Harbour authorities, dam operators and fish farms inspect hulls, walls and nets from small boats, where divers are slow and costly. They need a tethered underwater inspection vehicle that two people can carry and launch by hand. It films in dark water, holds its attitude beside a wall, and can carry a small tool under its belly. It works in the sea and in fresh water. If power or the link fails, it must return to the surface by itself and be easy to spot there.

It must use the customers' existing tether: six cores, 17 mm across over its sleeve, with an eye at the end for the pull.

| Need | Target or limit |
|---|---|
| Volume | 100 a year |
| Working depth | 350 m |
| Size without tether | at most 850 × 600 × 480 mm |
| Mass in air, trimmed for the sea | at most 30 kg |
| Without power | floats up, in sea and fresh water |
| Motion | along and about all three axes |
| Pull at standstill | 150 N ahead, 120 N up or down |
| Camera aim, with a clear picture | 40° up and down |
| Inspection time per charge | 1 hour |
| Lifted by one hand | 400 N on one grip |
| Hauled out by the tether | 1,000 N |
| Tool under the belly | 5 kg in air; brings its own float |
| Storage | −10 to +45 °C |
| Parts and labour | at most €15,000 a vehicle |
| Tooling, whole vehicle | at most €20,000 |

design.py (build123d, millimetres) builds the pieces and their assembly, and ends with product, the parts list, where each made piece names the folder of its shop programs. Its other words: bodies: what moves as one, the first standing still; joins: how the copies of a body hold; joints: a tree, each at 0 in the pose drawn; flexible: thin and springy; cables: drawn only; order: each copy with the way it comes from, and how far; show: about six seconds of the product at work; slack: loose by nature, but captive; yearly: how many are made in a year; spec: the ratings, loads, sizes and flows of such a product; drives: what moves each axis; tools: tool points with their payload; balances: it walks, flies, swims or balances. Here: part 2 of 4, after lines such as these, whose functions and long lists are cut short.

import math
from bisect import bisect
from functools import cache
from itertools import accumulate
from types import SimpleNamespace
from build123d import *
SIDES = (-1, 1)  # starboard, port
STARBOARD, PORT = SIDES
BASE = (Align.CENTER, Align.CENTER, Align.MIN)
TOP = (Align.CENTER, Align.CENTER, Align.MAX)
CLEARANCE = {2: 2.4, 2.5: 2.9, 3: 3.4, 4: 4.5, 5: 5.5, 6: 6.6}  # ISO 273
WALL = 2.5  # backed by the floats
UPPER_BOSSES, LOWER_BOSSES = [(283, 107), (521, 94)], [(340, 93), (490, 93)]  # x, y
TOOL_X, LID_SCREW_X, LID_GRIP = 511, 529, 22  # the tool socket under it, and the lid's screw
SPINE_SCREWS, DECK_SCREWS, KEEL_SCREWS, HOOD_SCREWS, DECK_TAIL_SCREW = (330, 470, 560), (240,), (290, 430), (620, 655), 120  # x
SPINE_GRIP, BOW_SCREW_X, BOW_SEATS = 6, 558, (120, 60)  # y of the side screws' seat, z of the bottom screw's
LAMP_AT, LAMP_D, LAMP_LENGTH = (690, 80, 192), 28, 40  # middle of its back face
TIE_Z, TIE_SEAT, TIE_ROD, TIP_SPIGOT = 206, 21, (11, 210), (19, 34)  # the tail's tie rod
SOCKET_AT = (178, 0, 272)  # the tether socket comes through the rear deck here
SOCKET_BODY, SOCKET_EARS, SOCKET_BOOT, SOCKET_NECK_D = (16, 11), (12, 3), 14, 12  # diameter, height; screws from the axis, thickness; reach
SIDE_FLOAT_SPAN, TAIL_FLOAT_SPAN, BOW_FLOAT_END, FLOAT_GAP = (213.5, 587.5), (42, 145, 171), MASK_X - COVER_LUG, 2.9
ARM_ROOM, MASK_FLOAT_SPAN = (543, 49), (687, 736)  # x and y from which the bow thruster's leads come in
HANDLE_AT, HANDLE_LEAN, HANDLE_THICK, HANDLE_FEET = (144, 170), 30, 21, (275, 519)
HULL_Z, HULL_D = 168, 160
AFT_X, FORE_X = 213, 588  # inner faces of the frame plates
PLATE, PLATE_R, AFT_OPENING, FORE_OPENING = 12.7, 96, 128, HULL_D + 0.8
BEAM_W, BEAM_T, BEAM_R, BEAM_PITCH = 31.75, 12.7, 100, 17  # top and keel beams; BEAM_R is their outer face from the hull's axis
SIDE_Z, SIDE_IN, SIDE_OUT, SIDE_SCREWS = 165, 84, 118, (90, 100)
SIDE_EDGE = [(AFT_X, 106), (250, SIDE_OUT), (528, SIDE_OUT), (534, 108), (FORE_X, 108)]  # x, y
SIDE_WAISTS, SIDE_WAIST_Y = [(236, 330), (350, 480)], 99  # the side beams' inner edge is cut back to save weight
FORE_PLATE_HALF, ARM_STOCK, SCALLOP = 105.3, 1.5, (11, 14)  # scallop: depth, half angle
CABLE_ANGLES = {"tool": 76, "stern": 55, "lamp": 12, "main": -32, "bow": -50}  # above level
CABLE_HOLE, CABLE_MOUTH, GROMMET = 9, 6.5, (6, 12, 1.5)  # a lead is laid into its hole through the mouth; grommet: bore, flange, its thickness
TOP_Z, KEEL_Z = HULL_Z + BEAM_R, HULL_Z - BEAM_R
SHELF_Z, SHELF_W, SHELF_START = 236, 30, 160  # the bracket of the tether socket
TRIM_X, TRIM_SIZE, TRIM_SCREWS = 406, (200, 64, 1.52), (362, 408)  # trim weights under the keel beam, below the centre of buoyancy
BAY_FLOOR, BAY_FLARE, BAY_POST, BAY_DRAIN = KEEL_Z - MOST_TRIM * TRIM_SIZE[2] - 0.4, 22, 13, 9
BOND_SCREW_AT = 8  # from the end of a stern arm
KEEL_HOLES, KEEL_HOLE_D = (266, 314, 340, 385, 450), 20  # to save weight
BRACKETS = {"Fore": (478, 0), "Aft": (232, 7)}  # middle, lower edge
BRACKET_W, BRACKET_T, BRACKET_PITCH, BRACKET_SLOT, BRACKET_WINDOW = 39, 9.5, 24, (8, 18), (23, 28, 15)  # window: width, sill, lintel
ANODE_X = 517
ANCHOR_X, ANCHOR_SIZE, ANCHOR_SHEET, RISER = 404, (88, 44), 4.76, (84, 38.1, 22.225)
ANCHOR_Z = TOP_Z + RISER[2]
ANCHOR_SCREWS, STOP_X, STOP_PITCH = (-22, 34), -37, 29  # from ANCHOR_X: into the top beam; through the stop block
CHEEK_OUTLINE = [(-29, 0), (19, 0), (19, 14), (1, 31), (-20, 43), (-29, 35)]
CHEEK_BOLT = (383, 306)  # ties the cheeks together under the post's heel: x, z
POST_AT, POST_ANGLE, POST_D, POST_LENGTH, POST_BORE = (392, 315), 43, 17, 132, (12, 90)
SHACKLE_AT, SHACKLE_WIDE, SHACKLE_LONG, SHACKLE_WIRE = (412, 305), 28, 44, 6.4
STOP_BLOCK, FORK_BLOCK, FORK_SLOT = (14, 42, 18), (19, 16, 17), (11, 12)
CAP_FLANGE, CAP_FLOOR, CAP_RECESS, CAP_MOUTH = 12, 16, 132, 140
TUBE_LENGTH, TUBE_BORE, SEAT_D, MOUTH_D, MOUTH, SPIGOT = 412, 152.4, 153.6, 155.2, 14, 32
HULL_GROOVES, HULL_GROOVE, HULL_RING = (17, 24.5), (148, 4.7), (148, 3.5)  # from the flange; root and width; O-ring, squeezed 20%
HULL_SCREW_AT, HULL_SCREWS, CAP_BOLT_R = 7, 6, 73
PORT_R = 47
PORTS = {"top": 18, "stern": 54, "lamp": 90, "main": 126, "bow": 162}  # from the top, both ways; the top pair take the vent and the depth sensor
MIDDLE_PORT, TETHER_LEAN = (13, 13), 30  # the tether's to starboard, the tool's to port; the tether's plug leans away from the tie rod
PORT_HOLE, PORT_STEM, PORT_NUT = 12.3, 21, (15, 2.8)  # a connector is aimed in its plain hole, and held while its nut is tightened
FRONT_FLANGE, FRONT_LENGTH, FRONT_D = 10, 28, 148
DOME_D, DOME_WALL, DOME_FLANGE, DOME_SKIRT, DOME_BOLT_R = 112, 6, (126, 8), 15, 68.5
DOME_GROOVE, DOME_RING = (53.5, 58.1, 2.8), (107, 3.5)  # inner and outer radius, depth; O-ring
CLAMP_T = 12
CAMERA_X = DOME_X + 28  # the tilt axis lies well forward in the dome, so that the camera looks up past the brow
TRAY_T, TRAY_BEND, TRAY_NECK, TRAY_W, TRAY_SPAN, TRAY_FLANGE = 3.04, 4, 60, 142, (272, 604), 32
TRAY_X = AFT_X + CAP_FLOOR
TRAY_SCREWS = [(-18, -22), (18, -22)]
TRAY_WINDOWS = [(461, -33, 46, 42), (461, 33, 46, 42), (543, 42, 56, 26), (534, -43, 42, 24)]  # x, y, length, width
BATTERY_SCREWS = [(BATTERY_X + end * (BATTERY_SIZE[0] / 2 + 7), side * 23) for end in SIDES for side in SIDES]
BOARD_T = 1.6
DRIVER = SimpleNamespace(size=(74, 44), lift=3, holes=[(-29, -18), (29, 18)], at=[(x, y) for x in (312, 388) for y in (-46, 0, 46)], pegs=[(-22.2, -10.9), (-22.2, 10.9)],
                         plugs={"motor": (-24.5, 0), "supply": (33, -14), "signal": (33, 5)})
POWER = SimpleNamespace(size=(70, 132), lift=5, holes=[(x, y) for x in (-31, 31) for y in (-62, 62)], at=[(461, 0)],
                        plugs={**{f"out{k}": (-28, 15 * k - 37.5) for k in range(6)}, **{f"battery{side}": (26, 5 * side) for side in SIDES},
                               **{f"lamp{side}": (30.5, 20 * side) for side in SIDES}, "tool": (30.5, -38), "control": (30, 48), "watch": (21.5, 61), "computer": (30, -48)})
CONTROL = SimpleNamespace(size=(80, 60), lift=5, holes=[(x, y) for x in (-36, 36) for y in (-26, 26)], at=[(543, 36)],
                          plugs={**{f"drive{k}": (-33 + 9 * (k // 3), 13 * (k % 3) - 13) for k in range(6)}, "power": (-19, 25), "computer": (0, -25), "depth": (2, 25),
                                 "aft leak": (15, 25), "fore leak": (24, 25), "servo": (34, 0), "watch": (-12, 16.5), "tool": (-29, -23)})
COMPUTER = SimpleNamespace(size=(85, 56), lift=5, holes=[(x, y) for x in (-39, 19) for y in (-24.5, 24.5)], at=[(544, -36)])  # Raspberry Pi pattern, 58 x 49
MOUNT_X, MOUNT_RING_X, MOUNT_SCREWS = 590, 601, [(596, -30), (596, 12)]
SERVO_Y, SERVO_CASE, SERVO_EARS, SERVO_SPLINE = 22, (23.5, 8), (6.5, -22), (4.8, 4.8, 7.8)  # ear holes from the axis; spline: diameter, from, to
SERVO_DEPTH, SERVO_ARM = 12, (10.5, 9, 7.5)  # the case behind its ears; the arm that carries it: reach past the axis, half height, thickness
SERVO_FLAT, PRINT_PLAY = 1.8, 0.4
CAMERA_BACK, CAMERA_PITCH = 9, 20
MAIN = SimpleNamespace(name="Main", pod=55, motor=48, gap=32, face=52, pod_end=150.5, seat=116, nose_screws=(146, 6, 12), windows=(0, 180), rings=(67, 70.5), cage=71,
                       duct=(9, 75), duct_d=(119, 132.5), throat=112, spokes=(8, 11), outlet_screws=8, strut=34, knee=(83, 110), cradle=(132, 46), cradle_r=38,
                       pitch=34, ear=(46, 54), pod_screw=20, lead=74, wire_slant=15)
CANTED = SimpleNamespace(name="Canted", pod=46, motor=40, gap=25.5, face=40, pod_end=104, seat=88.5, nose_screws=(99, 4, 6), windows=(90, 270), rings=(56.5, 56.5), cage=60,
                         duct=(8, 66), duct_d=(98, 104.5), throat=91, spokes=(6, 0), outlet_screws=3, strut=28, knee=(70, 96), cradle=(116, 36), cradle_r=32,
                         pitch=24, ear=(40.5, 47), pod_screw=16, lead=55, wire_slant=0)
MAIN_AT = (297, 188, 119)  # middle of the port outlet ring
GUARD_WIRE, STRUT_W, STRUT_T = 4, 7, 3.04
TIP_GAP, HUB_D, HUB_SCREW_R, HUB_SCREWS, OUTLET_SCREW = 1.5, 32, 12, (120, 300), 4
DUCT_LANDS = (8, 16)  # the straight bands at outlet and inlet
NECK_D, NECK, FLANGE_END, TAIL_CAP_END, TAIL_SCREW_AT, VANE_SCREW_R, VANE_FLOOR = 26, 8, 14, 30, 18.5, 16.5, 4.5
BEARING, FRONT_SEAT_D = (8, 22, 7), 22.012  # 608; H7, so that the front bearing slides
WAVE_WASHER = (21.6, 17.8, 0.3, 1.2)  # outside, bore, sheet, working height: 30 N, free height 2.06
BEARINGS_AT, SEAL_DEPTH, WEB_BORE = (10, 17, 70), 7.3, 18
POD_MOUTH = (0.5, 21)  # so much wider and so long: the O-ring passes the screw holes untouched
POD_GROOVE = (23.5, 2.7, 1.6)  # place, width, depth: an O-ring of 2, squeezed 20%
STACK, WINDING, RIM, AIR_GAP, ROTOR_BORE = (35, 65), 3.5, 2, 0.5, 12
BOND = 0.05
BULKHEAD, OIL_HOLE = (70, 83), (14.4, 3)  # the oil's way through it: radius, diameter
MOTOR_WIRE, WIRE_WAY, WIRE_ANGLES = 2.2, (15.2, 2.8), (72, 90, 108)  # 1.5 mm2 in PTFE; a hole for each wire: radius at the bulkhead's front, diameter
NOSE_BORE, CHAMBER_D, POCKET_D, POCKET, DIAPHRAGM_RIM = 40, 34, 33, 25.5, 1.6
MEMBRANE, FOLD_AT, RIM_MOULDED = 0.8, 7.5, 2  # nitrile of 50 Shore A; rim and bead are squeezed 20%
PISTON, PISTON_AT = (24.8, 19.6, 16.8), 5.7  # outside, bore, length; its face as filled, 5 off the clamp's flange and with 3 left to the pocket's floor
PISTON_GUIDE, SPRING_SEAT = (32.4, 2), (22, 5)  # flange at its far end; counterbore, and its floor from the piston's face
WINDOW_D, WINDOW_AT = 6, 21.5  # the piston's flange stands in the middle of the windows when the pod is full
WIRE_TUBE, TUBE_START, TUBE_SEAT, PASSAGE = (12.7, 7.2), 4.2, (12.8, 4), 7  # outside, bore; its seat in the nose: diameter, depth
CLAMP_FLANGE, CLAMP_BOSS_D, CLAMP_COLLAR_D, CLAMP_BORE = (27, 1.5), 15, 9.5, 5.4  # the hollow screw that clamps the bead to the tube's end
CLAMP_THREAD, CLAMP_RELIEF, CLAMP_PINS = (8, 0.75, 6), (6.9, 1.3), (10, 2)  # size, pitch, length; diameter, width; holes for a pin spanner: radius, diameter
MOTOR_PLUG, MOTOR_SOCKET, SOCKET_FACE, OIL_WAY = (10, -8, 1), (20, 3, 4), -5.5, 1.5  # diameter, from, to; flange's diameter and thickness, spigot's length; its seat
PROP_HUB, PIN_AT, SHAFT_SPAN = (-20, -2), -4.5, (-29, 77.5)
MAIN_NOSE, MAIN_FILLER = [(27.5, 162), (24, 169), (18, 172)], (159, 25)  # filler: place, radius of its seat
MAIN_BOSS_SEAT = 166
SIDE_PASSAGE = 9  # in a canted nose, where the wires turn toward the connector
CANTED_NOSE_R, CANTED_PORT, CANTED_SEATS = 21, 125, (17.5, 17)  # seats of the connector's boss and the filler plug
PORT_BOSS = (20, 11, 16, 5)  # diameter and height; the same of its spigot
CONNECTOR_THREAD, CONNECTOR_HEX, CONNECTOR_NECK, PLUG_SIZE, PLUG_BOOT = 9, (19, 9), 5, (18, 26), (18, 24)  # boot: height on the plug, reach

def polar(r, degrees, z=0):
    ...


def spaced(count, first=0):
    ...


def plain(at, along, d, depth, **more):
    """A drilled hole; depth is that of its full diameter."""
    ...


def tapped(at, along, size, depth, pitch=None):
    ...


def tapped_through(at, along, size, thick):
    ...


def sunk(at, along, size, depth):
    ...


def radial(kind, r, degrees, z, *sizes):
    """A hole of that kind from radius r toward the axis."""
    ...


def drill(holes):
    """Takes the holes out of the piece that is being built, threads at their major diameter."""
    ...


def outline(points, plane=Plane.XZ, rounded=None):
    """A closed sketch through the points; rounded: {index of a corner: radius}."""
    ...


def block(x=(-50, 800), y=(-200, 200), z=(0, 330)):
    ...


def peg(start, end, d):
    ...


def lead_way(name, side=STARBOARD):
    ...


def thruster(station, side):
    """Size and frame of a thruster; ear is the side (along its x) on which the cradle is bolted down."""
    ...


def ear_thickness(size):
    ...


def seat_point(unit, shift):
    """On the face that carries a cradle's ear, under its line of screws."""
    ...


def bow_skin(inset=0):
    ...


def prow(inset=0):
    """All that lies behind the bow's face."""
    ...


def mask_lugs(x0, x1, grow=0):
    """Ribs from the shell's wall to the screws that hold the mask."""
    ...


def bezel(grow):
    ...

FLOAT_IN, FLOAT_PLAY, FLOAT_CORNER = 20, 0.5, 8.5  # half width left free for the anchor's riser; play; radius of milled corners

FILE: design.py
def mask_float_ways():
    x0, x1 = MASK_FLOAT_SPAN
    return [lug for lug in mask_lugs(x0 - 1, x1 + 1, FLOAT_PLAY).solids() if lug.center().Z > HULL_Z]


def mask_float_blank():
    with BuildPart() as foam:
        add(bow_skin(FLOAT_GAP))
        add(prow(FLOAT_GAP), mode=Mode.INTERSECT)
        add(block(MASK_FLOAT_SPAN, z=(LAMP_AT[2] + LAMP_D / 2 + WALL, 300)), mode=Mode.INTERSECT)
        add(bezel(2.5 + FLOAT_PLAY), mode=Mode.SUBTRACT)
    return foam.part


def make_mask_float():
    """Over the window. It slides in past the mask's lugs, and is glued onto the lamps' seats."""
    with BuildPart() as foam:
        add(mask_float_blank())
        add(mask_float_ways(), mode=Mode.SUBTRACT)
    return foam.part


# ================= Frame: two plates and four beams

def plate_station(fore):
    return "bow" if fore else "stern"


def plate_plane(fore):
    """The plate's own frame: x to port, y up, z forward from its aft face."""
    return Plane((FORE_X if fore else AFT_X - PLATE, 0, HULL_Z), x_dir=(0, 1, 0), z_dir=(1, 0, 0))


def arm_face(fore, side):
    """The end face of a thruster arm, in the plate's frame; its z is the face's normal."""
    unit, plane = thruster(plate_station(fore), side), plate_plane(fore)
    origin = plane.to_local_coords(seat_point(unit, 0))
    turn = lambda way: plane.to_local_coords(plane.origin + way)
    return Plane(origin, x_dir=turn(unit.frame.z_dir), z_dir=turn(unit.frame.y_dir))


def plate_leads(fore):
    """Where leads pass the plate: x, y."""
    names = [(name, side) for name in (["lamp"] if fore else CABLE_ANGLES) for side in SIDES if (name, side) != ("tool", STARBOARD)]
    return [Vector(lead_way(*key)) - (0, HULL_Z) for key in names]


def scallop():
    with BuildSketch() as sketch:
        SlotArc(Edge.make_circle(AFT_OPENING / 2, start_angle=-SCALLOP[1], end_angle=SCALLOP[1]), 2 * SCALLOP[0])
    return sketch.sketch


def plate_profile(fore):
    """The blank, with stock on the ends of its arms. The leads' holes open to the rim of the aft plate, and to the bore of the fore plate."""
    with BuildSketch() as profile:
        Circle(PLATE_R)
        wide, level = FORE_PLATE_HALF if fore else SIDE_EDGE[0][1] - 0.5, SIDE_Z - HULL_Z
        upper = [(BEAM_W / 2, BEAM_R), (42, 84), (76, 54), (wide, 28)] if fore else [(BEAM_W / 2, BEAM_R), (32, 97), (42, 84), (84, 34), (wide, level + 7)]
        pads = [*upper, (wide, level - 7), (84, -40), (42, -84), (BEAM_W / 2, -BEAM_R)]
        Polygon(*[(-x, y) for x, y in pads], *pads[::-1], align=None)
        for side in SIDES:
            face = arm_face(fore, side)
            angle = math.degrees(math.atan2(face.z_dir.Y, face.z_dir.X))
            with Locations(Location((face.origin.X, face.origin.Y), angle) * Pos(ARM_STOCK, 0)):
                Rectangle(70, CANTED.cradle[1] + 2, align=(Align.MAX, Align.CENTER))
        fillet([v for v in profile.vertices() if abs(math.hypot(v.X, v.Y) - PLATE_R) < 0.01], 5)
        Circle((FORE_OPENING if fore else AFT_OPENING) / 2, mode=Mode.SUBTRACT)
        if not fore:  # cut back between the cap's bolts, but not at the roots of the arms
            for start in (60, 180, 240, 300):
                with Locations(Rot(0, 0, start + 30)):
                    add(scallop(), mode=Mode.SUBTRACT)
        for at in plate_leads(fore):
            with Locations(Location(at, math.degrees(math.atan2(at.Y, at.X)) + 180 * fore)):
                Circle(CABLE_HOLE / 2, mode=Mode.SUBTRACT)
                Rectangle(15, CABLE_MOUTH, align=(Align.MIN, Align.CENTER), mode=Mode.SUBTRACT)
    return profile.sketch


def beam_screws():
    """Across the plates: x to port, y up."""
    return [(side * BEAM_PITCH / 2, up * (BEAM_R - BEAM_T / 2)) for side in SIDES for up in SIDES] + [(side * y, SIDE_Z - HULL_Z) for side in SIDES for y in SIDE_SCREWS]


def plate_holes(fore):
    """Screw holes through the plate: x, y."""
    return beam_screws() + ([] if fore else [tuple(polar(CAP_BOLT_R, a))[:2] for a in spaced(6)])


def arm_holes(fore):
    faces = [arm_face(fore, side) for side in SIDES]
    ends = [tapped(face.origin + face.x_dir * k * CANTED.pitch / 2, -face.z_dir, 5, 13) for face in faces for k in SIDES]
    return ends + ([] if fore else [tapped_through(at, (0, 0, -1), 5, PLATE) for at in bond_screws()])


def bond_screws():
    """A bare screw in the front of each stern arm, where the bond to the anode is measured."""
    return [(*tuple(arm_face(False, side).offset(-BOND_SCREW_AT).origin)[:2], PLATE) for side in SIDES]


def make_frame_plate(fore):
    with BuildPart() as plate:
        extrude(plate_profile(fore), amount=PLATE)
        with Locations(*plate_holes(fore)):
            Hole(CLEARANCE[5] / 2)
        for side in SIDES:
            with Locations(arm_face(fore, side)):
                Box(50, 30, 6, align=BASE, mode=Mode.SUBTRACT)
        drill(arm_holes(fore))
    return plate.part


def beam_holes(keel):
    """z = 0 is the face toward the hull; x as in the vehicle."""
    ends = [tapped((x, side * BEAM_PITCH / 2, BEAM_T / 2), (way, 0, 0), 5, 13.5) for x, way in ((AFT_X, 1), (FORE_X, -1)) for side in SIDES]
    down = lambda x, size, y=0: tapped_through((x, y, BEAM_T), (0, 0, -1), size, BEAM_T)
    through = lambda x, d: plain((x, 0, BEAM_T), (0, 0, -1), d, BEAM_T + 1)
    if keel:
        brackets = [through(x + side * BRACKET_PITCH / 2, CLEARANCE[4]) for x, _ in BRACKETS.values() for side in SIDES]
        return (ends + brackets + [down(x, 4) for x in (*KEEL_SCREWS, *TRIM_SCREWS)] + [down(x, 5) for x in (ANODE_X, BOW_SCREW_X)]
                + [through(x, KEEL_HOLE_D) for x in KEEL_HOLES])
    port = [down(LID_SCREW_X, 3), *[down(TOOL_X, 3, side * SOCKET_EARS[0]) for side in SIDES]]
    return ends + port + [down(x, 4) for x in SPINE_SCREWS + DECK_SCREWS] + [down(ANCHOR_X + x, 6) for x in ANCHOR_SCREWS]


def make_beam(keel):
    with BuildPart() as beam:
        with Locations((AFT_X, 0, 0)):
            Box(FORE_X - AFT_X, BEAM_W, BEAM_T, align=(Align.MIN, Align.CENTER, Align.MIN))
        drill(beam_holes(keel))
    return beam.part


def side_beam_profile():
    with BuildSketch() as profile:
        add(outline([(AFT_X, SIDE_IN), (FORE_X, SIDE_IN), *SIDE_EDGE[::-1]], Plane.XY, {3: 7}))
        for x0, x1 in SIDE_WAISTS:
            with Locations((x0, SIDE_WAIST_Y)):
                RectangleRounded(x1 - x0, 40, 10, align=(Align.MIN, Align.MAX), mode=Mode.SUBTRACT)
    return profile.sketch


def side_edge_holes():
    ends = [tapped((x, y, BEAM_T / 2), (way, 0, 0), 5, 13.5) for x, way in ((AFT_X, 1), (FORE_X, -1)) for y in SIDE_SCREWS]
    inward = lambda x, y, size, depth: tapped((x, y, BEAM_T / 2), (0, -1, 0), size, depth)
    pylon = [inward(MAIN_AT[0] + MAIN.cradle[0] + side * MAIN.pitch / 2, SIDE_OUT, 5, 12.5) for side in SIDES]
    return ends + pylon + [inward(x, SIDE_OUT, 6, 11.5) for x in HANDLE_FEET] + [inward(BOW_SCREW_X, SIDE_EDGE[-1][1], 5, 9.5)]


def side_face_holes():
    return [tapped_through((*at, BEAM_T), (0, 0, -1), 5, BEAM_T) for at in UPPER_BOSSES + LOWER_BOSSES]


def make_side_beam():
    """The same piece, turned over, serves both sides."""
    with BuildPart() as beam:
        extrude(side_beam_profile(), amount=BEAM_T, dir=(0, 0, 1))
        drill(side_face_holes() + side_edge_holes())
    return beam.part


PYLON = (44.45, 12.7, round(MAIN_AT[1] - SIDE_OUT - ear_thickness(MAIN), 2))


def pylon_holes():
    through = [plain((side * MAIN.pitch / 2, 0, PYLON[2]), (0, 0, -1), CLEARANCE[5], PYLON[2] + 1) for side in SIDES]
    return through + [plain((0, PYLON[1] / 2, PYLON[2] / 2), (0, -1, 0), 20, PYLON[1] + 1)]


def make_pylon():
    """Stands a main thruster off from the side beam."""
    with BuildPart() as pylon:
        Box(*PYLON, align=BASE)
        drill(pylon_holes())
    return pylon.part


def bracket_profile(name):
    high = KEEL_Z - BRACKETS[name][1]
    wide, sill, lintel = BRACKET_WINDOW
    with BuildSketch() as profile:
        Rectangle(BRACKET_W, high, align=(Align.CENTER, Align.MIN))
        SlotOverall(2 * BRACKET_SLOT[1], BRACKET_SLOT[0], rotation=90, mode=Mode.SUBTRACT)
        fillet(profile.vertices().group_by(Axis.Y)[0], 2)
        with Locations((0, sill)):
            RectangleRounded(wide, high - lintel - sill, 3.5, align=(Align.CENTER, Align.MIN), mode=Mode.SUBTRACT)
    return profile.sketch


BRACKET_BOLTS = [(side * BRACKET_PITCH / 2, 11.5) for side in SIDES]


def bracket_holes(name):
    return [tapped((side * BRACKET_PITCH / 2, KEEL_Z - BRACKETS[name][1], BRACKET_T / 2), (0, -1, 0), 4, 8.5) for side in SIDES]


def make_belly_bracket(name):
    with BuildPart() as bracket:
        extrude(bracket_profile(name), amount=BRACKET_T)
        with Locations(*BRACKET_BOLTS):
            Hole(CLEARANCE[4] / 2)
        drill(bracket_holes(name))
    return bracket.part


def trim_profile():
    """x as in the vehicle. Its fork passes the fore belly bracket, and the keel strip's post stands in its large hole."""
    with BuildSketch() as profile:
        with Locations((TRIM_X, 0)):
            Rectangle(*TRIM_SIZE[:2])
        with Locations((BRACKETS["Fore"][0] - BRACKET_W / 2 - 2, 0)):
            Rectangle(TRIM_SIZE[0], BRACKET_T + 2, align=(Align.MIN, Align.CENTER), mode=Mode.SUBTRACT)
        fillet(profile.vertices(), 3)
        with Locations(*[(x, 0) for x in TRIM_SCREWS]):
            Circle(CLEARANCE[4] / 2 + 0.15, mode=Mode.SUBTRACT)
        with Locations((KEEL_SCREWS[1], 0)):
            Circle(BAY_POST / 2 + 1, mode=Mode.SUBTRACT)
    return profile.sketch


def shelf_holes():
    """x and z as in the vehicle."""
    x, y, _ = SOCKET_AT
    bolts = [plain((AFT_X - PLATE - TRAY_T, u, HULL_Z + v), (1, 0, 0), CLEARANCE[5], TRAY_T + 1) for u, v in beam_screws() if v > HULL_D / 2]
    return bolts + [tapped_through((x + side * SOCKET_EARS[0], y, SHELF_Z), (0, 0, -1), 3, TRAY_T) for side in SIDES]


def make_socket_bracket():
    """Holds the tether socket to the frame, so that deck and tail come off while it stays plugged in."""
    back, under = AFT_X - PLATE, SHELF_Z - TRAY_T
    section = [(SHELF_START, under), (back, under), (back, TOP_Z), (back - TRAY_T, TOP_Z), (back - TRAY_T, SHELF_Z), (SHELF_START, SHELF_Z)]
    with BuildPart() as bracket:
        extrude(outline(section, Plane.XZ, {1: TRAY_BEND + TRAY_T, 4: TRAY_BEND}), amount=SHELF_W / 2, both=True)
        drill(shelf_holes())
    return bracket.part


# ================= Tether anchor

STOP_SCREWS = [(STOP_X, side * STOP_PITCH / 2) for side in SIDES]
RISER_WELL, STOP_WELL = (11, 8), (9.5, 5.5)  # counterbores: diameter, depth


def riser_holes():
    down = lambda x, y=0: ((x, y, RISER[2]), (0, 0, -1))
    return ([plain(*down(x), CLEARANCE[6], RISER[2] + 1) for x in ANCHOR_SCREWS] + [plain(*down(6), 25, RISER[2] + 1)]
            + [tapped(*down(*at), 5, 14.5) for at in STOP_SCREWS])


def make_anchor_riser():
    with BuildPart() as riser:
        Box(*RISER, align=BASE)
        with Locations((ANCHOR_SCREWS[0], 0, RISER[2])):
            Cylinder(RISER_WELL[0] / 2, RISER_WELL[1], align=TOP, mode=Mode.SUBTRACT)
        drill(riser_holes())
    return riser.part


def anchor_base_profile():
    with BuildSketch() as profile:
        RectangleRounded(*ANCHOR_SIZE, 5)
        with Locations((ANCHOR_SCREWS[1], 0)):
            Circle(CLEARANCE[6] / 2, mode=Mode.SUBTRACT)
        with Locations(*STOP_SCREWS):
            Circle(CLEARANCE[5] / 2, mode=Mode.SUBTRACT)
    return profile.sketch


def cheek_profile():
    with BuildSketch() as profile:
        add(outline(CHEEK_OUTLINE, Plane.XY, {2: 8, 3: 20, 4: 5, 5: 5}))
        with Locations((SHACKLE_AT[0] - ANCHOR_X, SHACKLE_AT[1] - ANCHOR_Z - ANCHOR_SHEET)):
            Circle(CLEARANCE[6] / 2, mode=Mode.SUBTRACT)
        with Locations((CHEEK_BOLT[0] - ANCHOR_X, CHEEK_BOLT[1] - ANCHOR_Z - ANCHOR_SHEET)):
            Circle(CLEARANCE[5] / 2, mode=Mode.SUBTRACT)
    return profile.sketch


def make_flat(profile, thick):
    with BuildPart() as flat:
        extrude(profile, amount=thick, dir=(0, 0, 1))
    return flat.part


def make_turned(outside, inside=(), holes=()):
    """outside and inside: radius, z, both in rising z."""
    inside = inside or [(0, outside[0][1]), (0, outside[-1][1])]
    with BuildPart() as piece:
        revolve(outline([*outside, *inside[::-1]]), axis=Axis.Z)
        drill(holes)
    return piece.part


POST = [(POST_D / 2 - 1, 0), (POST_D / 2, 1), (POST_D / 2, POST_LENGTH - 13), (11, POST_LENGTH - 13), (11.5, POST_LENGTH - 12.5), (11.5, POST_LENGTH - 7.5), (11, POST_LENGTH - 7),
        (9.5, POST_LENGTH - 7), (9.5, POST_LENGTH - 1), (8.5, POST_LENGTH)]


def make_recovery_post():
    return make_turned(POST, holes=[plain((0, 0, 0), (0, 0, 1), *POST_BORE)])  # hollow


def make_stop_block():
    with BuildPart() as stop:
        with BuildSketch():
            RectangleRounded(*STOP_BLOCK[:2], 2)
        extrude(amount=STOP_BLOCK[2])
        with Locations(*[(0, y, STOP_BLOCK[2]) for _, y in STOP_SCREWS]):
            CounterBoreHole(CLEARANCE[5] / 2, STOP_WELL[0] / 2, STOP_WELL[1])
    return stop.part


def make_lead_fork():
    with BuildPart() as fork:
        with BuildSketch():
            RectangleRounded(*FORK_BLOCK[:2], 2)
        extrude(amount=FORK_BLOCK[2])
        with Locations((0, 0, FORK_BLOCK[2])):
            Box(FORK_SLOT[0], FORK_BLOCK[1], FORK_SLOT[1], align=TOP, mode=Mode.SUBTRACT)
            Hole(CLEARANCE[6] / 2)
    return fork.part


# ================= Pressure hull. Seats H8/f7 with lead-ins of 20 degrees

def tube_profile():
    r, end = HULL_D / 2, TUBE_LENGTH
    seat = [(MOUTH_D / 2 + 0.3, 0), (MOUTH_D / 2, 0.8), (MOUTH_D / 2, MOUTH - 1.5), (SEAT_D / 2, MOUTH + 0.7), (SEAT_D / 2, SPIGOT + 1), (TUBE_BORE / 2, SPIGOT + 3)]
    return [(r - 0.3, 0), (r, 0.8), (r, end - 0.8), (r - 0.3, end)], seat + [(x, end - z) for x, z in seat[::-1]]


def tube_holes():
    return [radial(sunk, HULL_D / 2, a, z, 3, 4) for z in (HULL_SCREW_AT, TUBE_LENGTH - HULL_SCREW_AT) for a in spaced(HULL_SCREWS, 30)]


def make_hull_tube():
    return make_turned(*tube_profile(), tube_holes())


def cap_spigot():
    """From the flange's face, at z = 0, into the tube."""
    mouth, seat, (root, wide) = MOUTH_D / 2 - 0.1, SEAT_D / 2 - 0.04, HULL_GROOVE
    grooves = [p for z in HULL_GROOVES for p in ((seat, z), (root / 2, z), (root / 2, z + wide), (seat, z + wide))]
    return [(HULL_D / 2, 0), (mouth, 0), (mouth, MOUTH - 2.5), (seat, MOUTH - 1.5), *grooves, (seat, SPIGOT - 1), (seat - 0.6, SPIGOT)]


def cap_mouth():
    return [(CAP_RECESS / 2, MOUTH - 3), (CAP_MOUTH / 2, MOUTH + 1), (CAP_MOUTH / 2, SPIGOT - 0.5), (CAP_MOUTH / 2 + 0.5, SPIGOT)]


def cap_screw_holes():
    return [radial(tapped, MOUTH_D / 2 - 0.1, a, HULL_SCREW_AT, 3, 6.5) for a in spaced(HULL_SCREWS, 30)]


def cap_ports():
    """Where connectors, vent and depth sensor sit in the rear cap: x to port, y up."""
    middle = {(name, side): (side * MIDDLE_PORT[0], MIDDLE_PORT[1]) for name, side in (("tether", STARBOARD), ("tool", PORT))}
    return {(name, side): (side * polar(PORT_R, a).Y, polar(PORT_R, a).X) for name, a in PORTS.items() for side in SIDES} | middle


def rear_cap_profile():
    floor = CAP_FLOOR - CAP_FLANGE
    return ([(HULL_D / 2 - 0.8, -CAP_FLANGE), (HULL_D / 2, 0.8 - CAP_FLANGE), *cap_spigot()],
            [(0, -CAP_FLANGE), (0, floor), (CAP_RECESS / 2, floor), *cap_mouth()])


def rear_cap_holes():
    outer = lambda x, y: ((x, y, -CAP_FLANGE), (0, 0, 1))
    ports = [tapped_through(*outer(*at), 10, CAP_FLOOR) if name == "top" else plain(*outer(*at), PORT_HOLE, CAP_FLOOR + 1) for (name, _), at in cap_ports().items()]
    bolts = [tapped(*outer(*tuple(polar(CAP_BOLT_R, a))[:2]), 5, 13.5) for a in spaced(6)]
    tray = [tapped((*at, CAP_FLOOR - CAP_FLANGE), (0, 0, -1), 4, 8.2) for at in TRAY_SCREWS]
    return ports + bolts + tray + [tapped(*outer(0, TIE_Z - HULL_Z), 5, 9.5)] + cap_screw_holes()


def make_rear_cap():
    return make_turned(*rear_cap_profile(), rear_cap_holes())


def front_cap_profile():
    """z = 0 at the flange's face and rises into the tube, as on the rear cap."""
    window = DOME_D / 2 - DOME_WALL
    return ([(FRONT_D / 2 - 0.5, -FRONT_LENGTH), (FRONT_D / 2, 0.5 - FRONT_LENGTH), (FRONT_D / 2, -FRONT_FLANGE - 6), (HULL_D / 2, -FRONT_FLANGE), *cap_spigot()],
            [(window, -FRONT_LENGTH), (window, 6 - FRONT_LENGTH), (63, 10 - FRONT_LENGTH), (CAP_RECESS / 2, -13), *cap_mouth()])


DOME_BOLTS = [tuple(polar(DOME_BOLT_R, a))[:2] for a in spaced(6)]
DOME_THREAD = 9.5


def make_front_cap():
    inner, outer, deep = DOME_GROOVE
    with BuildPart() as cap:
        add(make_turned(*front_cap_profile(), cap_screw_holes()))
        with BuildSketch(Plane.XY.offset(-FRONT_LENGTH)):
            Circle(outer)
            Circle(inner, mode=Mode.SUBTRACT)
        extrude(amount=deep, mode=Mode.SUBTRACT)
        drill([tapped((*at, -FRONT_LENGTH), (0, 0, 1), 4, DOME_THREAD) for at in DOME_BOLTS])
    return cap.part


def dome_clamp_profile():
    r, (flange, thick) = FRONT_D / 2, DOME_FLANGE
    return ([(r - 0.5, 0), (r, 0.5), (r, CLAMP_T - 1), (r - 1, CLAMP_T)],
            [(flange / 2 + 0.7, 0), (flange / 2 + 0.2, 0.5), (flange / 2 + 0.2, thick), (DOME_D / 2 + 0.5, thick), (DOME_D / 2 + 0.5, CLAMP_T)])


def dome_clamp_holes():
    return [plain((*at, CLAMP_T), (0, 0, -1), CLEARANCE[4], CLAMP_T + 1) for at in DOME_BOLTS]


def make_dome_clamp():
    return make_turned(*dome_clamp_profile(), dome_clamp_holes())


# ================= Tray, boards and camera. x as in the vehicle, z = 0 on the hull's axis

TRAY_FOLD = TRAY_X + TRAY_T + TRAY_BEND  # where the bend leaves the flat


def on_tray(board, points):
    return [(x + u, y + v) for x, y in board.at for u, v in points]


def tray_profile(start=TRAY_FOLD):
    neck, half = TRAY_NECK / 2, TRAY_W / 2
    side = [(start, neck), (TRAY_SPAN[0], neck), (TRAY_SPAN[0], half), (TRAY_SPAN[1], half)]
    with BuildSketch() as profile:
        add(outline([(x, -y) for x, y in side] + side[::-1], Plane.XY, {1: 6, 2: 4, 3: 4, 4: 4, 5: 4, 6: 6}))
        for x, y, *size in TRAY_WINDOWS:
            with Locations((x, y)):
                RectangleRounded(*size, 6, mode=Mode.SUBTRACT)
    return profile.sketch


def tray_holes():
    down = lambda at, size: tapped_through((*at, 0), (0, 0, -1), size, TRAY_T)
    boards = [down(at, 3) for board in (DRIVER, POWER, CONTROL) for at in on_tray(board, board.holes)]
    return boards + [down(at, 2.5) for at in on_tray(COMPUTER, COMPUTER.holes)] + [down(at, 3) for at in MOUNT_SCREWS + BATTERY_SCREWS]


def make_tray():
    """Its flange leads the drivers' heat into the rear cap."""
    bend = TRAY_T + TRAY_BEND
    with BuildPart() as tray:
        extrude(tray_profile(), amount=TRAY_T, dir=(0, 0, -1))
        flange = [(TRAY_FOLD + 1, 0), (TRAY_X, 0), (TRAY_X, -TRAY_FLANGE), (TRAY_X + TRAY_T, -TRAY_FLANGE), (TRAY_X + TRAY_T, -TRAY_T), (TRAY_FOLD + 1, -TRAY_T)]
        extrude(outline(flange, Plane.XZ, {1: bend, 4: TRAY_BEND}), amount=TRAY_NECK / 2, both=True)
        drill([*tray_holes(), *[plain((TRAY_X - 1, *at), (1, 0, 0), CLEARANCE[4], TRAY_T + 2) for at in TRAY_SCREWS]])
    return tray.part


def make_board(board, screw=3):
    with BuildPart() as bare:
        with BuildSketch():
            Rectangle(*board.size)
            with Locations(*board.holes):
                Circle(screw / 2 + 0.1, mode=Mode.SUBTRACT)
            if board is DRIVER:
                with Locations(*board.pegs):  # for the motor plug, Mega-Fit
                    Circle(1.5, mode=Mode.SUBTRACT)
        extrude(amount=BOARD_T)
    return bare.part


def make_camera_mount():
    """Steadies the tray's front end in the tube, and carries the tilt servo."""
    r, wall = TUBE_BORE / 2 - 0.5, MOUNT_RING_X
    with BuildPart() as mount:
        with BuildSketch(Plane.YZ.offset(wall)):
            Circle(r)
            Circle(r - 8, mode=Mode.SUBTRACT)
            with Locations((0, 0)):
                Rectangle(2 * r - 8, 10, align=(Align.CENTER, Align.MIN))
        extrude(amount=2.5)
        add(block((TRAY_SPAN[1] - 20, wall + 3), (-TRAY_W / 2 - 0.5, TRAY_W / 2 + 0.5), (-TRAY_T - 0.4, 0)), mode=Mode.SUBTRACT)
        add(block((MOUNT_X + 1, wall + 1), (-38, SERVO_Y + SERVO_ARM[2]), (0, 4)))
        reach, half, thick = SERVO_ARM
        arm = [(MOUNT_X + 2, 0), (wall + 6, 0), (wall + 30, -11), (CAMERA_X + reach, -half), (CAMERA_X + reach, half), (MOUNT_X + 2, 14)]
        extrude(outline(arm, Plane.XZ.offset(-SERVO_Y), {3: 6, 4: 6}), amount=thick, dir=(0, 1, 0))
        nose = CAMERA_X + SERVO_CASE[1] / 2
        add(block((nose - SERVO_CASE[0] - 0.3, nose + 0.3), (0, 60), (-SERVO_CASE[1] / 2 - 0.3, SERVO_CASE[1] / 2 + 0.3)), mode=Mode.SUBTRACT)
        drill([plain((*at, 4), (0, 0, -1), CLEARANCE[3], 4) for at in MOUNT_SCREWS] + [plain((CAMERA_X + x, SERVO_Y, 0), (0, 1, 0), 1.7, 8.5) for x in SERVO_EARS])
    return mount.part

def make_camera_cradle():
    """About the tilt axis, y; the camera looks along x."""
    spline, low, high = SERVO_SPLINE
    outer, inner = SERVO_Y - low - 0.5, SERVO_Y - high - 1.5
    with BuildPart() as cradle:
        add(block((-CAMERA_BACK - 5, -CAMERA_BACK), (-13, outer), (-13, 13)))
        extrude(outline([(-CAMERA_BACK, -10), (5, -5), (5, 5), (-CAMERA_BACK, 10)], Plane.XZ.offset(-inner), {1: 3, 2: 3}), amount=outer - inner, dir=(0, 1, 0))
        socket = peg((0, SERVO_Y - high, 0), (0, outer + 1, 0), spline + PRINT_PLAY) & block((-spline, SERVO_FLAT + PRINT_PLAY / 4), z=(-spline, spline))
        add([socket, peg((0, 0, 0), (0, outer, 0), CLEARANCE[2])], mode=Mode.SUBTRACT)
        drill([plain((-CAMERA_BACK, 0, side * CAMERA_PITCH / 2), (-1, 0, 0), 1.7, 6) for side in SIDES])
    return cradle.part


# ================= Thrusters
# A pod is filled in a vacuum chamber. Oil is then pressed in until the piston's flange stands in the windows; two pins of 2 mm, laid in the windows under the flange,
# hold it against its spring while the filler plug goes in. The oil is not drawn

def pod_profile(size):
    r, motor, nose, end = size.pod / 2, (size.motor + BOND) / 2, (NOSE_BORE + BOND) / 2, size.pod_end
    seat = BULKHEAD[0] + BEARING[2] + WAVE_WASHER[3]  # the pair behind takes the thrust
    mouth = [(motor + POD_MOUTH[0] + 0.4, FLANGE_END), (motor + POD_MOUTH[0], FLANGE_END + 1), (motor + POD_MOUTH[0], POD_MOUTH[1]), (motor, POD_MOUTH[1] + 1.4)]
    return ([(r - 0.3, FLANGE_END), (r, FLANGE_END + 0.3), (r, end - 0.3), (r - 0.3, end)],
            [*mouth, (motor, STACK[1]), (size.motor / 2 - RIM + 0.8, STACK[1]), (size.motor / 2 - RIM + 0.8, BULKHEAD[0]),
             (BEARING[1] / 2 + 0.5, BULKHEAD[0]), (FRONT_SEAT_D / 2, BULKHEAD[0] + 0.5), (FRONT_SEAT_D / 2, seat), (WEB_BORE / 2, seat), (WEB_BORE / 2, BULKHEAD[1]),
             (CHAMBER_D / 2, BULKHEAD[1]), (CHAMBER_D / 2, size.seat), (nose, size.seat), (nose, end - 1), (nose + 0.5, end)])


TAIL_SCREWS, VANE_SCREWS, POD_SCREWS = spaced(3, 30), spaced(3, 90), (225, 315)


def nose_screws(size):
    count = size.nose_screws[1]
    return spaced(count, 45 if count == 4 else 0)


def window_holes(size, outer, inner):
    """They let the sea behind the diaphragm, and show the oil's level."""
    return [radial(plain, outer, a, size.seat + WINDOW_AT, WINDOW_D, outer - inner + 1) for a in size.windows]


def wire_point(size, angle, z):
    """On the line of a motor wire through the bulkhead, which meets the end face of the windings, outside the rotor."""
    return polar(WIRE_WAY[0] + (BULKHEAD[1] - z) * math.tan(math.radians(size.wire_slant)), angle, z)


def bulkhead_holes(size):
    ways = [(wire_point(size, a, BULKHEAD[1] + 0.5), wire_point(size, a, BULKHEAD[0] - 0.5)) for a in WIRE_ANGLES]
    return [*[plain(start, (end - start).normalized(), WIRE_WAY[1], round((end - start).length, 1)) for start, end in ways],
            plain((0, -OIL_HOLE[0], BULKHEAD[1]), (0, 0, -1), OIL_HOLE[1], BULKHEAD[1] - BULKHEAD[0] + 1)]


def pod_holes(size):
    r = size.pod / 2
    return ([radial(sunk, r, a, TAIL_SCREW_AT, 3, 5) for a in TAIL_SCREWS] + [radial(sunk, r, a, size.nose_screws[0], 3, r - NOSE_BORE / 2 + 1) for a in nose_screws(size)]
            + [radial(tapped, r, a, size.cradle[0] - size.face, 4, r - size.cradle_r + size.pod_screw + 1.2) for a in POD_SCREWS]
            + bulkhead_holes(size) + (window_holes(size, r, NOSE_BORE / 2) if size is MAIN else []))


def make_pod(size):
    return make_turned(*pod_profile(size), pod_holes(size))


CLIP_GROOVE = (BEARINGS_AT[1] + BEARING[2], 1.1, 11.5)  # DIN 472, bore 22: place, width, radius


def tail_cap_profile(size):
    r, spigot, seat = size.pod / 2, size.motor / 2, BEARING[1] / 2
    (z, wide, deep), (clip, clip_w, clip_r) = POD_GROOVE, CLIP_GROOVE
    root, step = (size.motor + BOND) / 2 - deep, spigot + POD_MOUTH[0]
    return ([(NECK_D / 2 - 0.5, 0), (NECK_D / 2, 0.5), (NECK_D / 2, NECK), (r - 0.3, NECK), (r, NECK + 0.3), (r, FLANGE_END), (step, FLANGE_END),
             (step, POD_MOUTH[1] - 0.3), (spigot, POD_MOUTH[1] + 0.2), (spigot, z), (root, z), (root, z + wide), (spigot, z + wide), (spigot, TAIL_CAP_END - 1), (spigot - 0.6, TAIL_CAP_END)],
            [(seat + 0.4, 0), (seat, 0.8), (seat, SEAL_DEPTH), (WEB_BORE / 2, SEAL_DEPTH), (WEB_BORE / 2, BEARINGS_AT[0]), (seat, BEARINGS_AT[0]),
             (seat, clip), (clip_r, clip), (clip_r, clip + clip_w), (seat, clip + clip_w), (seat, TAIL_CAP_END - 0.8), (seat + 0.5, TAIL_CAP_END)])


def tail_cap_holes(size):
    return ([radial(tapped, size.motor / 2 + POD_MOUTH[0], a, TAIL_SCREW_AT, 3, 6.3) for a in TAIL_SCREWS] + [tapped(polar(VANE_SCREW_R, a, NECK), (0, 0, 1), 3, 6.5) for a in VANE_SCREWS])


def make_tail_cap(size):
    return make_turned(*tail_cap_profile(size), tail_cap_holes(size))


def nose_levels(size):
    """Of the nose cap: its spigot's end, the floor of its spring pocket, its tip."""
    return size.seat + DIAPHRAGM_RIM, size.seat + POCKET, MAIN_NOSE[-1][1] if size is MAIN else CANTED_PORT + CANTED_NOSE_R


def nose_inside(size):
    (start, floor, tip), (tube, seat), (d, _, spigot, deep) = nose_levels(size), TUBE_SEAT, PORT_BOSS
    pocket = [(POCKET_D / 2 + 0.3, start), (POCKET_D / 2, start + 0.3), (POCKET_D / 2, floor), (tube / 2, floor), (tube / 2, floor + seat), (PASSAGE / 2, floor + seat)]
    if size is CANTED:
        return [*pocket, (PASSAGE / 2, CANTED_PORT + PASSAGE / 2)]
    bottom, bore = MAIN_BOSS_SEAT - deep - 0.5, (spigot + BOND) / 2
    return [*pocket, (PASSAGE / 2, bottom), (bore, bottom), (bore, MAIN_BOSS_SEAT), (d / 2 + 0.2, MAIN_BOSS_SEAT), (d / 2 + 0.2, tip)]


def nose_outside(size):
    start, r = nose_levels(size)[0], size.pod / 2
    spigot = [(NOSE_BORE / 2 - 0.4, start), (NOSE_BORE / 2, start + 0.4), (NOSE_BORE / 2, size.pod_end), (r, size.pod_end)]
    return spigot + (MAIN_NOSE if size is MAIN else [(r, size.pod_end + 4), (CANTED_NOSE_R, CANTED_PORT)])


def nose_holes(size):
    r, z = NOSE_BORE / 2, size.nose_screws[0]
    if size is MAIN:
        return [radial(tapped, r, a, z, 3, 6) for a in nose_screws(size)] + window_holes(size, r, POCKET_D / 2)
    return [radial(tapped_through, r, a, z, 3, r - POCKET_D / 2) for a in nose_screws(size)] + window_holes(size, size.pod / 2, POCKET_D / 2)


def filler_port(size):
    """Radius and z of the seat of the filler plug, on -x. DIN 3852 port M8 x 1."""
    return (MAIN_FILLER[1], MAIN_FILLER[0]) if size is MAIN else (CANTED_SEATS[1], CANTED_PORT)


FILLER_SEAT_D, FILLER_THREAD = 15, 9


def side_passage():
    floor = CANTED_SEATS[0] - PORT_BOSS[3] - 0.5
    return plain((floor, 0, CANTED_PORT), (-1, 0, 0), SIDE_PASSAGE, floor + 1)


def make_nose_cap(size):
    outside, inside = nose_outside(size), nose_inside(size)
    seat, z = filler_port(size)
    with BuildPart() as cap:
        with BuildSketch(Plane.XZ):
            with BuildLine():
                if size is MAIN:
                    Polyline(*outside, *inside[::-1], close=True)
                else:
                    tip, point = (0, nose_levels(size)[2]), (0, inside[-1][1] + 0.3 * PASSAGE)
                    Polyline(tip, point, *inside[::-1], *outside)
                    RadiusArc(outside[-1], tip, -CANTED_NOSE_R)
            make_face()
        revolve(axis=Axis.Z)
        add([peg((-seat, 0, z), (-40, 0, z), FILLER_SEAT_D), peg((-seat, 0, z), (FILLER_THREAD - seat, 0, z), 8), peg((-seat, 0, z), (0, 0, z), PASSAGE)], mode=Mode.SUBTRACT)
        if size is CANTED:
            seat = CANTED_SEATS[0]
            add([peg((seat, 0, z), (40, 0, z), PORT_BOSS[0] + 0.4), peg((seat, 0, z), (seat - PORT_BOSS[3] - 0.5, 0, z), PORT_BOSS[2] + BOND)], mode=Mode.SUBTRACT)
            drill([side_passage()])
        drill(nose_holes(size))
    return cap.part


def port_boss_profile():
    d, high, spigot, deep = PORT_BOSS
    return [(spigot / 2 - 0.5, -deep), (spigot / 2, 0.5 - deep), (spigot / 2, 0), (d / 2, 0), (d / 2, high - 0.4), (d / 2 - 0.4, high)]


def port_boss_hole():
    return tapped((0, 0, PORT_BOSS[1]), (0, 0, -1), 12, CONNECTOR_THREAD + 2.5, 1.5) | {"depth": PORT_BOSS[1] + PORT_BOSS[3] + 1}


def make_port_boss():
    """Its connector is screwed in on the bench; the boss is then turned until the key aims the elbow plug, and bonded."""
    return make_turned(port_boss_profile(), holes=[port_boss_hole()])


SHAFT_D, CHROME = 7.92, 0.03  # the seal's track and the propeller's seat are 7.98 over their hard chrome
JOURNAL_D, SHAFT_THREAD, SHAFT_RELIEF, SHAFT_GROOVE = 8.006, 6, (4.4, 2), (7.6, 0.9)  # journals k5; groove DIN 471


def shaft_profile():
    (start, end), shoulder, front = SHAFT_SPAN, PROP_HUB[0] + 0.5, BEARINGS_AT[2]
    r, j, t, relief, groove = SHAFT_D / 2, JOURNAL_D / 2, SHAFT_THREAD / 2, SHAFT_RELIEF[0] / 2, SHAFT_GROOVE[0] / 2
    clip, back, collar, rotor = BEARINGS_AT[0] - SHAFT_GROOVE[1], BEARINGS_AT[1] + BEARING[2], STACK[0] - 2, ROTOR_BORE / 2 - 0.015
    return [(t - 0.7, start), (t, start + 0.7), (t, shoulder - SHAFT_RELIEF[1]), (relief, shoulder - SHAFT_RELIEF[1]), (relief, shoulder), (r - 0.4, shoulder), (r, shoulder + 1),
            (r, clip), (groove, clip), (groove, BEARINGS_AT[0]), (j, BEARINGS_AT[0]), (j, back), (5.5, back), (5.5, collar - 2.5), (7.5, collar - 2.5), (7.5, collar),
            (rotor, collar), (rotor, front - 0.5), (rotor - 0.5, front), (j, front), (j, end - 0.5), (j - 0.5, end)]


def shaft_holes():
    return [plain((SHAFT_D / 2, 0, PIN_AT), (-1, 0, 0), 2.8, SHAFT_D + 2, ream=3)]


def make_shaft():
    return make_turned(shaft_profile(), holes=shaft_holes())


def diaphragm_sides():
    """The oil's side and the sea's, each from the rim inward: a fold on either side of the piston, and a flat bead on the wire tube's end."""
    wall, tube, outer, inner = POCKET_D / 2 - 0.05, WIRE_TUBE[0] / 2 + 0.05, PISTON[0] / 2 + 0.05, PISTON[1] / 2 - 0.05
    bead, low = CLAMP_COLLAR_D / 2 + 0.05, TUBE_START - DIAPHRAGM_RIM
    high = low + RIM_MOULDED

    def folds(t, first, last):
        fold = lambda a, b: [(a - t - 0.1, FOLD_AT), ((a + b) / 2, FOLD_AT + (a - b) / 2 - t - 0.1), (b + t + 0.1, FOLD_AT)]
        return [(wall - t, first), *fold(wall, outer), (outer + t, PISTON_AT - t), (inner - t, PISTON_AT - t), *fold(inner, tube), (tube + t, last)]
    rim = NOSE_BORE / 2 - 0.1
    return [(rim, 0), *folds(MEMBRANE, 0, low), (bead, low)], [(rim, RIM_MOULDED), *folds(0, RIM_MOULDED, high), (bead, high)]


def folded(side):
    """Draws one side of the diaphragm."""
    Polyline(*side[:3])
    ThreePointArc(*side[2:5])
    Polyline(*side[4:8])
    ThreePointArc(*side[7:10])
    Polyline(*side[9:])


def make_diaphragm():
    """It gives 2.3 cm3 of oil and takes 1.4 more, of some 28 cm3 in a main pod and 22 in a canted one. Its folds resist with 10 N at most, and its spring pushes with
    22 N as filled and 16 N at the stop: the oil stands 0.5 to 0.14 bar above the sea, and 0.7 with the piston on the pocket's floor."""
    oil, sea = diaphragm_sides()
    with BuildPart() as diaphragm:
        with BuildSketch(Plane.XZ):
            with BuildLine():
                folded(oil)
                folded(sea)
                Line(oil[0], sea[0])
                Line(oil[-1], sea[-1])
            make_face()
        revolve(axis=Axis.Z)
    return diaphragm.part


def piston_profile():
    (outer, inner, end), (guide, wide), (bore, seat) = PISTON, PISTON_GUIDE, SPRING_SEAT
    return ([(outer / 2 - 0.5, 0), (outer / 2, 0.5), (outer / 2, end - wide), (guide / 2, end - wide), (guide / 2, end)],
            [(inner / 2 + 0.5, 0), (inner / 2, 0.5), (inner / 2, seat), (bore / 2, seat), (bore / 2, end - 0.4), (bore / 2 + 0.4, end)])


TUBE_END = POCKET + TUBE_SEAT[1]


def wire_tube_profile():
    r = WIRE_TUBE[0] / 2
    return [(r - 0.3, TUBE_START), (r, TUBE_START + 0.3), (r, TUBE_END - 0.3), (r - 0.3, TUBE_END)]


def wire_tube_hole():
    size, pitch, length = CLAMP_THREAD
    return tapped((0, 0, TUBE_START), (0, 0, 1), size, length + 1.5, pitch) | {"d": WIRE_TUBE[1], "depth": TUBE_END - TUBE_START + 1}


def diaphragm_clamp_profile():
    """The collar seats on the wire tube when the bead is squeezed; the flange stops the piston when the oil is low."""
    (flange, thick), (size, _, length), (relief, wide), bead = CLAMP_FLANGE, CLAMP_THREAD, CLAMP_RELIEF, TUBE_START - DIAPHRAGM_RIM
    boss, collar, end, plug = CLAMP_BOSS_D / 2, CLAMP_COLLAR_D / 2, TUBE_START + length, MOTOR_PLUG[0] / 2 + BOND
    return ([(flange / 2, -thick), (flange / 2, -0.3), (flange / 2 - 0.3, 0), (boss, 0), (boss, bead), (collar, bead), (collar, TUBE_START),
             (relief / 2, TUBE_START), (relief / 2, TUBE_START + wide), (size / 2, TUBE_START + wide), (size / 2, end - 0.5), (size / 2 - 0.5, end)],
            [(plug, -thick), (plug, MOTOR_PLUG[2]), (CLAMP_BORE / 2, MOTOR_PLUG[2]), (CLAMP_BORE / 2, end)])


def diaphragm_clamp_holes():
    return [plain((side * CLAMP_PINS[0], 0, -CLAMP_FLANGE[1]), (0, 0, 1), CLAMP_PINS[1], CLAMP_FLANGE[1] + 0.3) for side in SIDES]


def make_oil_displacer():
    """Fills a main pod's long chamber, and carries the motor's socket. z as in the pod."""
    top, r = MAIN.seat + SOCKET_FACE, CHAMBER_D / 2 - 0.2
    with BuildPart() as displacer:
        with BuildSketch(Plane.XY.offset(BULKHEAD[1])):
            Circle(r)
            Circle(2, mode=Mode.SUBTRACT)
            for at, wide in [*[(polar(WIRE_WAY[0], a), WIRE_WAY[1]) for a in WIRE_ANGLES], (Vector(0, -OIL_HOLE[0]), OIL_HOLE[1])]:
                SlotCenterPoint(at.normalized() * r, at, wide, mode=Mode.SUBTRACT)
        extrude(amount=top - BULKHEAD[1])
        with Locations((0, 0, top)):
            Hole(WEB_BORE / 2 + 0.1, MOTOR_SOCKET[2] + 0.5)
    return displacer.part


def ring_profile(outer, inner):
    with BuildSketch() as profile:
        Circle(outer / 2)
        Circle(inner / 2, mode=Mode.SUBTRACT)
    return profile.sketch


def make_ring(outer, inner, length):
    return make_flat(ring_profile(outer, inner), length)


BLADES, BLADE_ROWS = 3, [(0.22, 0.42, 4.6), (0.45, 0.64, 3.8), (0.7, 0.86, 2.8), (0.88, 0.94, 2.3), (1.02, 0.9, 2)]  # radius and chord in tip radii; thickness
BLADE_EDGE = 1  # both edges are rounded to this thickness


def blade_section(chord, thick):
    """Back and face are alike, since the propeller works both ways."""
    edge = BLADE_EDGE / 2
    end = chord / 2 - edge
    with BuildSketch() as profile:
        with BuildLine():
            for side in SIDES:
                flank = ThreePointArc((side * end, side * edge), (0, side * thick / 2), (-side * end, side * edge))
                TangentArc(flank @ 1, (-side * end, -side * edge), tangent=flank % 1)
        make_face()
    return profile.sketch


def make_propeller(size, hand):
    """Kaplan blades; hand 1 is right-handed. z as in the pod."""
    tip, (aft, fore) = size.throat / 2 - TIP_GAP, PROP_HUB
    with BuildPart() as blade:
        for share, chord, thick in BLADE_ROWS:
            slope = math.degrees(math.atan(size.lead / (2 * math.pi * share * tip)))
            profile = blade_section(chord * tip, thick)
            with BuildSketch(Plane.YZ.offset(share * tip)):
                with Locations((0, (aft + fore) / 2)):
                    add(profile, rotation=-slope)
        loft()
    with BuildPart() as propeller:
        revolve(outline([(0, aft), (HUB_D / 2, aft), (HUB_D / 2 + 2, fore), (0, fore)]), axis=Axis.Z)
        for a in spaced(BLADES, 30):
            add(blade.part, rotation=(0, 0, a))
        Cylinder(tip, 4 * abs(aft), mode=Mode.INTERSECT)
        Hole(SHAFT_D / 2 + CHROME + 0.15, 2 * abs(aft) + 2)
        with Locations((0, 0, PIN_AT - 1.5)):
            Box(17, 3.3, 10, align=BASE, mode=Mode.SUBTRACT)  # for the drive pin
        if hand > 0:
            mirror(about=Plane.XZ, mode=Mode.REPLACE)
    return propeller.part


def duct_bore(size, grow=0):
    """The inside of the nozzle: radius, z."""
    (start, end), r = size.duct, size.throat / 2 - grow
    return [(r + 0.5, start), (r, size.face + PROP_HUB[0] - 2), (r, size.face + 2), (size.duct_d[1] / 2 - 4.5 - grow, end - 2)]


VANES = spaced(4, 45)


def outlet_screws(size):
    return spaced(size.outlet_screws, size.spokes[1])


def duct_profile(size, plane=Plane.XZ):
    (start, end), (outlet, inlet) = size.duct, (d / 2 for d in size.duct_d)
    wall = [*duct_bore(size), (inlet - 2.8, end), (inlet - 1, end), (inlet, end - 2), (inlet, end - DUCT_LANDS[1]), (outlet, start + DUCT_LANDS[0]), (outlet, start)]
    return outline(wall, plane, {2: 40, 3: 4, 4: 1.5, 5: 1.2, 7: 30, 8: 10})


def duct_holes(size):
    outlet, inlet = size.duct_d
    return ([radial(plain, inlet / 2, a, size.cage, 2.4, 7) for a in VANES] + [radial(plain, outlet / 2, a, size.duct[0] + OUTLET_SCREW, 2.4, 4) for a in outlet_screws(size)])


def make_duct(size):
    with BuildPart() as duct:
        revolve(duct_profile(size), axis=Axis.Z)
        drill(duct_holes(size))
    return duct.part


def duct_room(size):
    bore = duct_bore(size, 0.1)
    return make_turned([*bore, (bore[-1][0], size.duct[1] + 5)])


def make_outlet_grille(size):
    """Spokes across the outlet, and the hub that shrouds the propeller's nut."""
    start, r = size.duct[0], size.throat / 2 + 1
    z = start + OUTLET_SCREW
    with BuildPart() as spokes:
        with Locations((0, 0, start)):
            Cylinder(HUB_D / 2, size.face + PROP_HUB[0] - 1 - start, align=BASE)
            with PolarLocations(0, *size.spokes):
                Box(r, 1.8, 8, align=(Align.MIN, Align.CENTER, Align.MIN))
        add([peg(polar(r - 11, a, z), polar(r, a, z), 5.4) for a in outlet_screws(size)])
        add(duct_room(size), mode=Mode.INTERSECT)
        add(peg((0, 0, 0), (0, 0, size.face), 17), mode=Mode.SUBTRACT)
        drill([radial(plain, r, a, z, 1.7, 8.5) for a in outlet_screws(size)] + [plain(polar(HUB_SCREW_R, a, start), (0, 0, 1), 1.7, 8.5) for a in HUB_SCREWS])
    return spokes.part


def make_hub_cap():
    with BuildPart() as cap:
        Cylinder(HUB_D / 2, 3, align=TOP)
        fillet(cap.edges().sort_by(Axis.Z)[0], 1.5)
        with PolarLocations(HUB_SCREW_R, 2, HUB_SCREWS[0]):
            Hole(1.2)
    return cap.part


def make_vane_ring(size):
    """Four swept vanes carry the duct from the pod's tail cap. The heads of their screws lie under the guard's front ring, and back it."""
    r, face, rim, z, sleeve = size.pod / 2, size.face, size.duct_d[1] / 2, size.cage, size.face + FLANGE_END - 0.5
    vane = [(r - 3, face + 0.5), (rim - 10, z - 6), (rim, z - 6), (rim, z + 3.5), (rim - 16, z + 3.5), (r + 1, sleeve), (r + 1, face + NECK), (r - 3, face + NECK)]
    with BuildPart() as one:
        extrude(outline(vane), amount=1.8, both=True)
        add(peg((rim - 17, 0, z), (rim, 0, z), 6))
        drill([radial(plain, rim, 0, z, 1.7, 14.5)])
    with BuildPart() as ring:
        hub = [(20, face), (21.5, face), (r + 2.5, face + NECK - 1), (r + 2.5, sleeve), (r + 0.25, sleeve), (r + 0.25, face + NECK),
               (NECK_D / 2 + 0.25, face + NECK), (NECK_D / 2 + 0.25, face + NECK - VANE_FLOOR), (20, face + NECK - VANE_FLOOR)]
        revolve(outline(hub), axis=Axis.Z)
        with PolarLocations(0, len(VANES), VANES[0]):
            add(one.part)
        add(duct_room(size), mode=Mode.INTERSECT)
        drill([plain(polar(VANE_SCREW_R, a, face), (0, 0, 1), CLEARANCE[3], NECK + 1) for a in VANE_SCREWS])
    return ring.part


def guard_screw(size):
    """Radius and z of the screws that join the guard's halves."""
    return sum(size.rings) / 2, size.cage / 2


def strut_screws(size):
    return [(size.strut, size.cradle[0] + side * size.pitch / 2) for side in SIDES]


def strut_profile(size, long):
    """x is the radius and y runs along the thruster. The outer half of a guard has the long struts."""
    path = [(size.rings[0], 0), (size.rings[1], size.cage)]
    if long:
        path += [(size.rings[1], size.knee[0]), (size.strut, size.knee[1]), (size.strut, strut_screws(size)[1][1] + 2)]
    with BuildSketch() as profile:
        for a, b in zip(path, path[1:]):
            SlotCenterPoint(((a[0] + b[0]) / 2, (a[1] + b[1]) / 2), b, STRUT_W)
    return profile.sketch


def strut_holes(size, long):
    if long:
        return [plain((*at, STRUT_T), (0, 0, -1), 3.2, STRUT_T + 1) for at in (guard_screw(size), *strut_screws(size))]
    return [tapped_through((*guard_screw(size), STRUT_T), (0, 0, -1), 3, STRUT_T)]


def make_strut(size, long):
    with BuildPart() as strut:
        extrude(strut_profile(size, long), amount=STRUT_T)
        drill(strut_holes(size, long))
    return strut.part


def hoop_start(r):
    """Degrees from the parting of the guard to the end of a half ring, which stands on a strut."""
    return math.degrees(math.asin(STRUT_T / (r - GUARD_WIRE / 2)))


def make_half_ring(r):
    with BuildPart() as hoop:
        with BuildSketch(Plane.XZ.rotated((0, 0, hoop_start(r)))):
            with Locations((r, 0)):
                Circle(GUARD_WIRE / 2)
        revolve(axis=Axis.Z, revolution_arc=180 - 2 * hoop_start(r))
    return hoop.part


def bar_length(size):
    return round(math.hypot(size.cage, size.rings[1] - size.rings[0]) - GUARD_WIRE, 1)


def make_guard_bar(size):
    with BuildPart() as bar:
        Cylinder(GUARD_WIRE / 2, bar_length(size))
    return bar.part


def cradle_profile(size, root=5):
    flat, ear = size.cradle_r, ear_thickness(size)
    points = [(-flat, 0), (-flat, -ear), (-ear, -flat), (ear, -flat), (flat, -ear), (size.ear[1], -ear), (size.ear[1], 0)]
    with BuildSketch() as profile:
        add(outline(points, Plane.XY, {1: 5, 2: 5, 3: 5, 4: root}))
        Circle(size.pod / 2, mode=Mode.SUBTRACT)
    return profile.sketch


def cradle_holes(size):
    holes = [radial(sunk, size.cradle_r, a, 0, 4, size.cradle_r - size.pod / 2 + 1) for a in POD_SCREWS]
    for z in (-size.pitch / 2, size.pitch / 2):
        holes += [tapped((side * size.strut, 0, z), (0, -1, 0), 3, 6) for side in SIDES] + [plain((size.ear[0], 0, z), (0, -1, 0), CLEARANCE[5], ear_thickness(size) + 1)]
    return holes


def make_cradle(size):
    """Turned end for end, it serves the other side."""
    with BuildPart() as cradle:
        extrude(cradle_profile(size), amount=size.cradle[1] / 2, both=True)
        drill(cradle_holes(size))
    return cradle.part
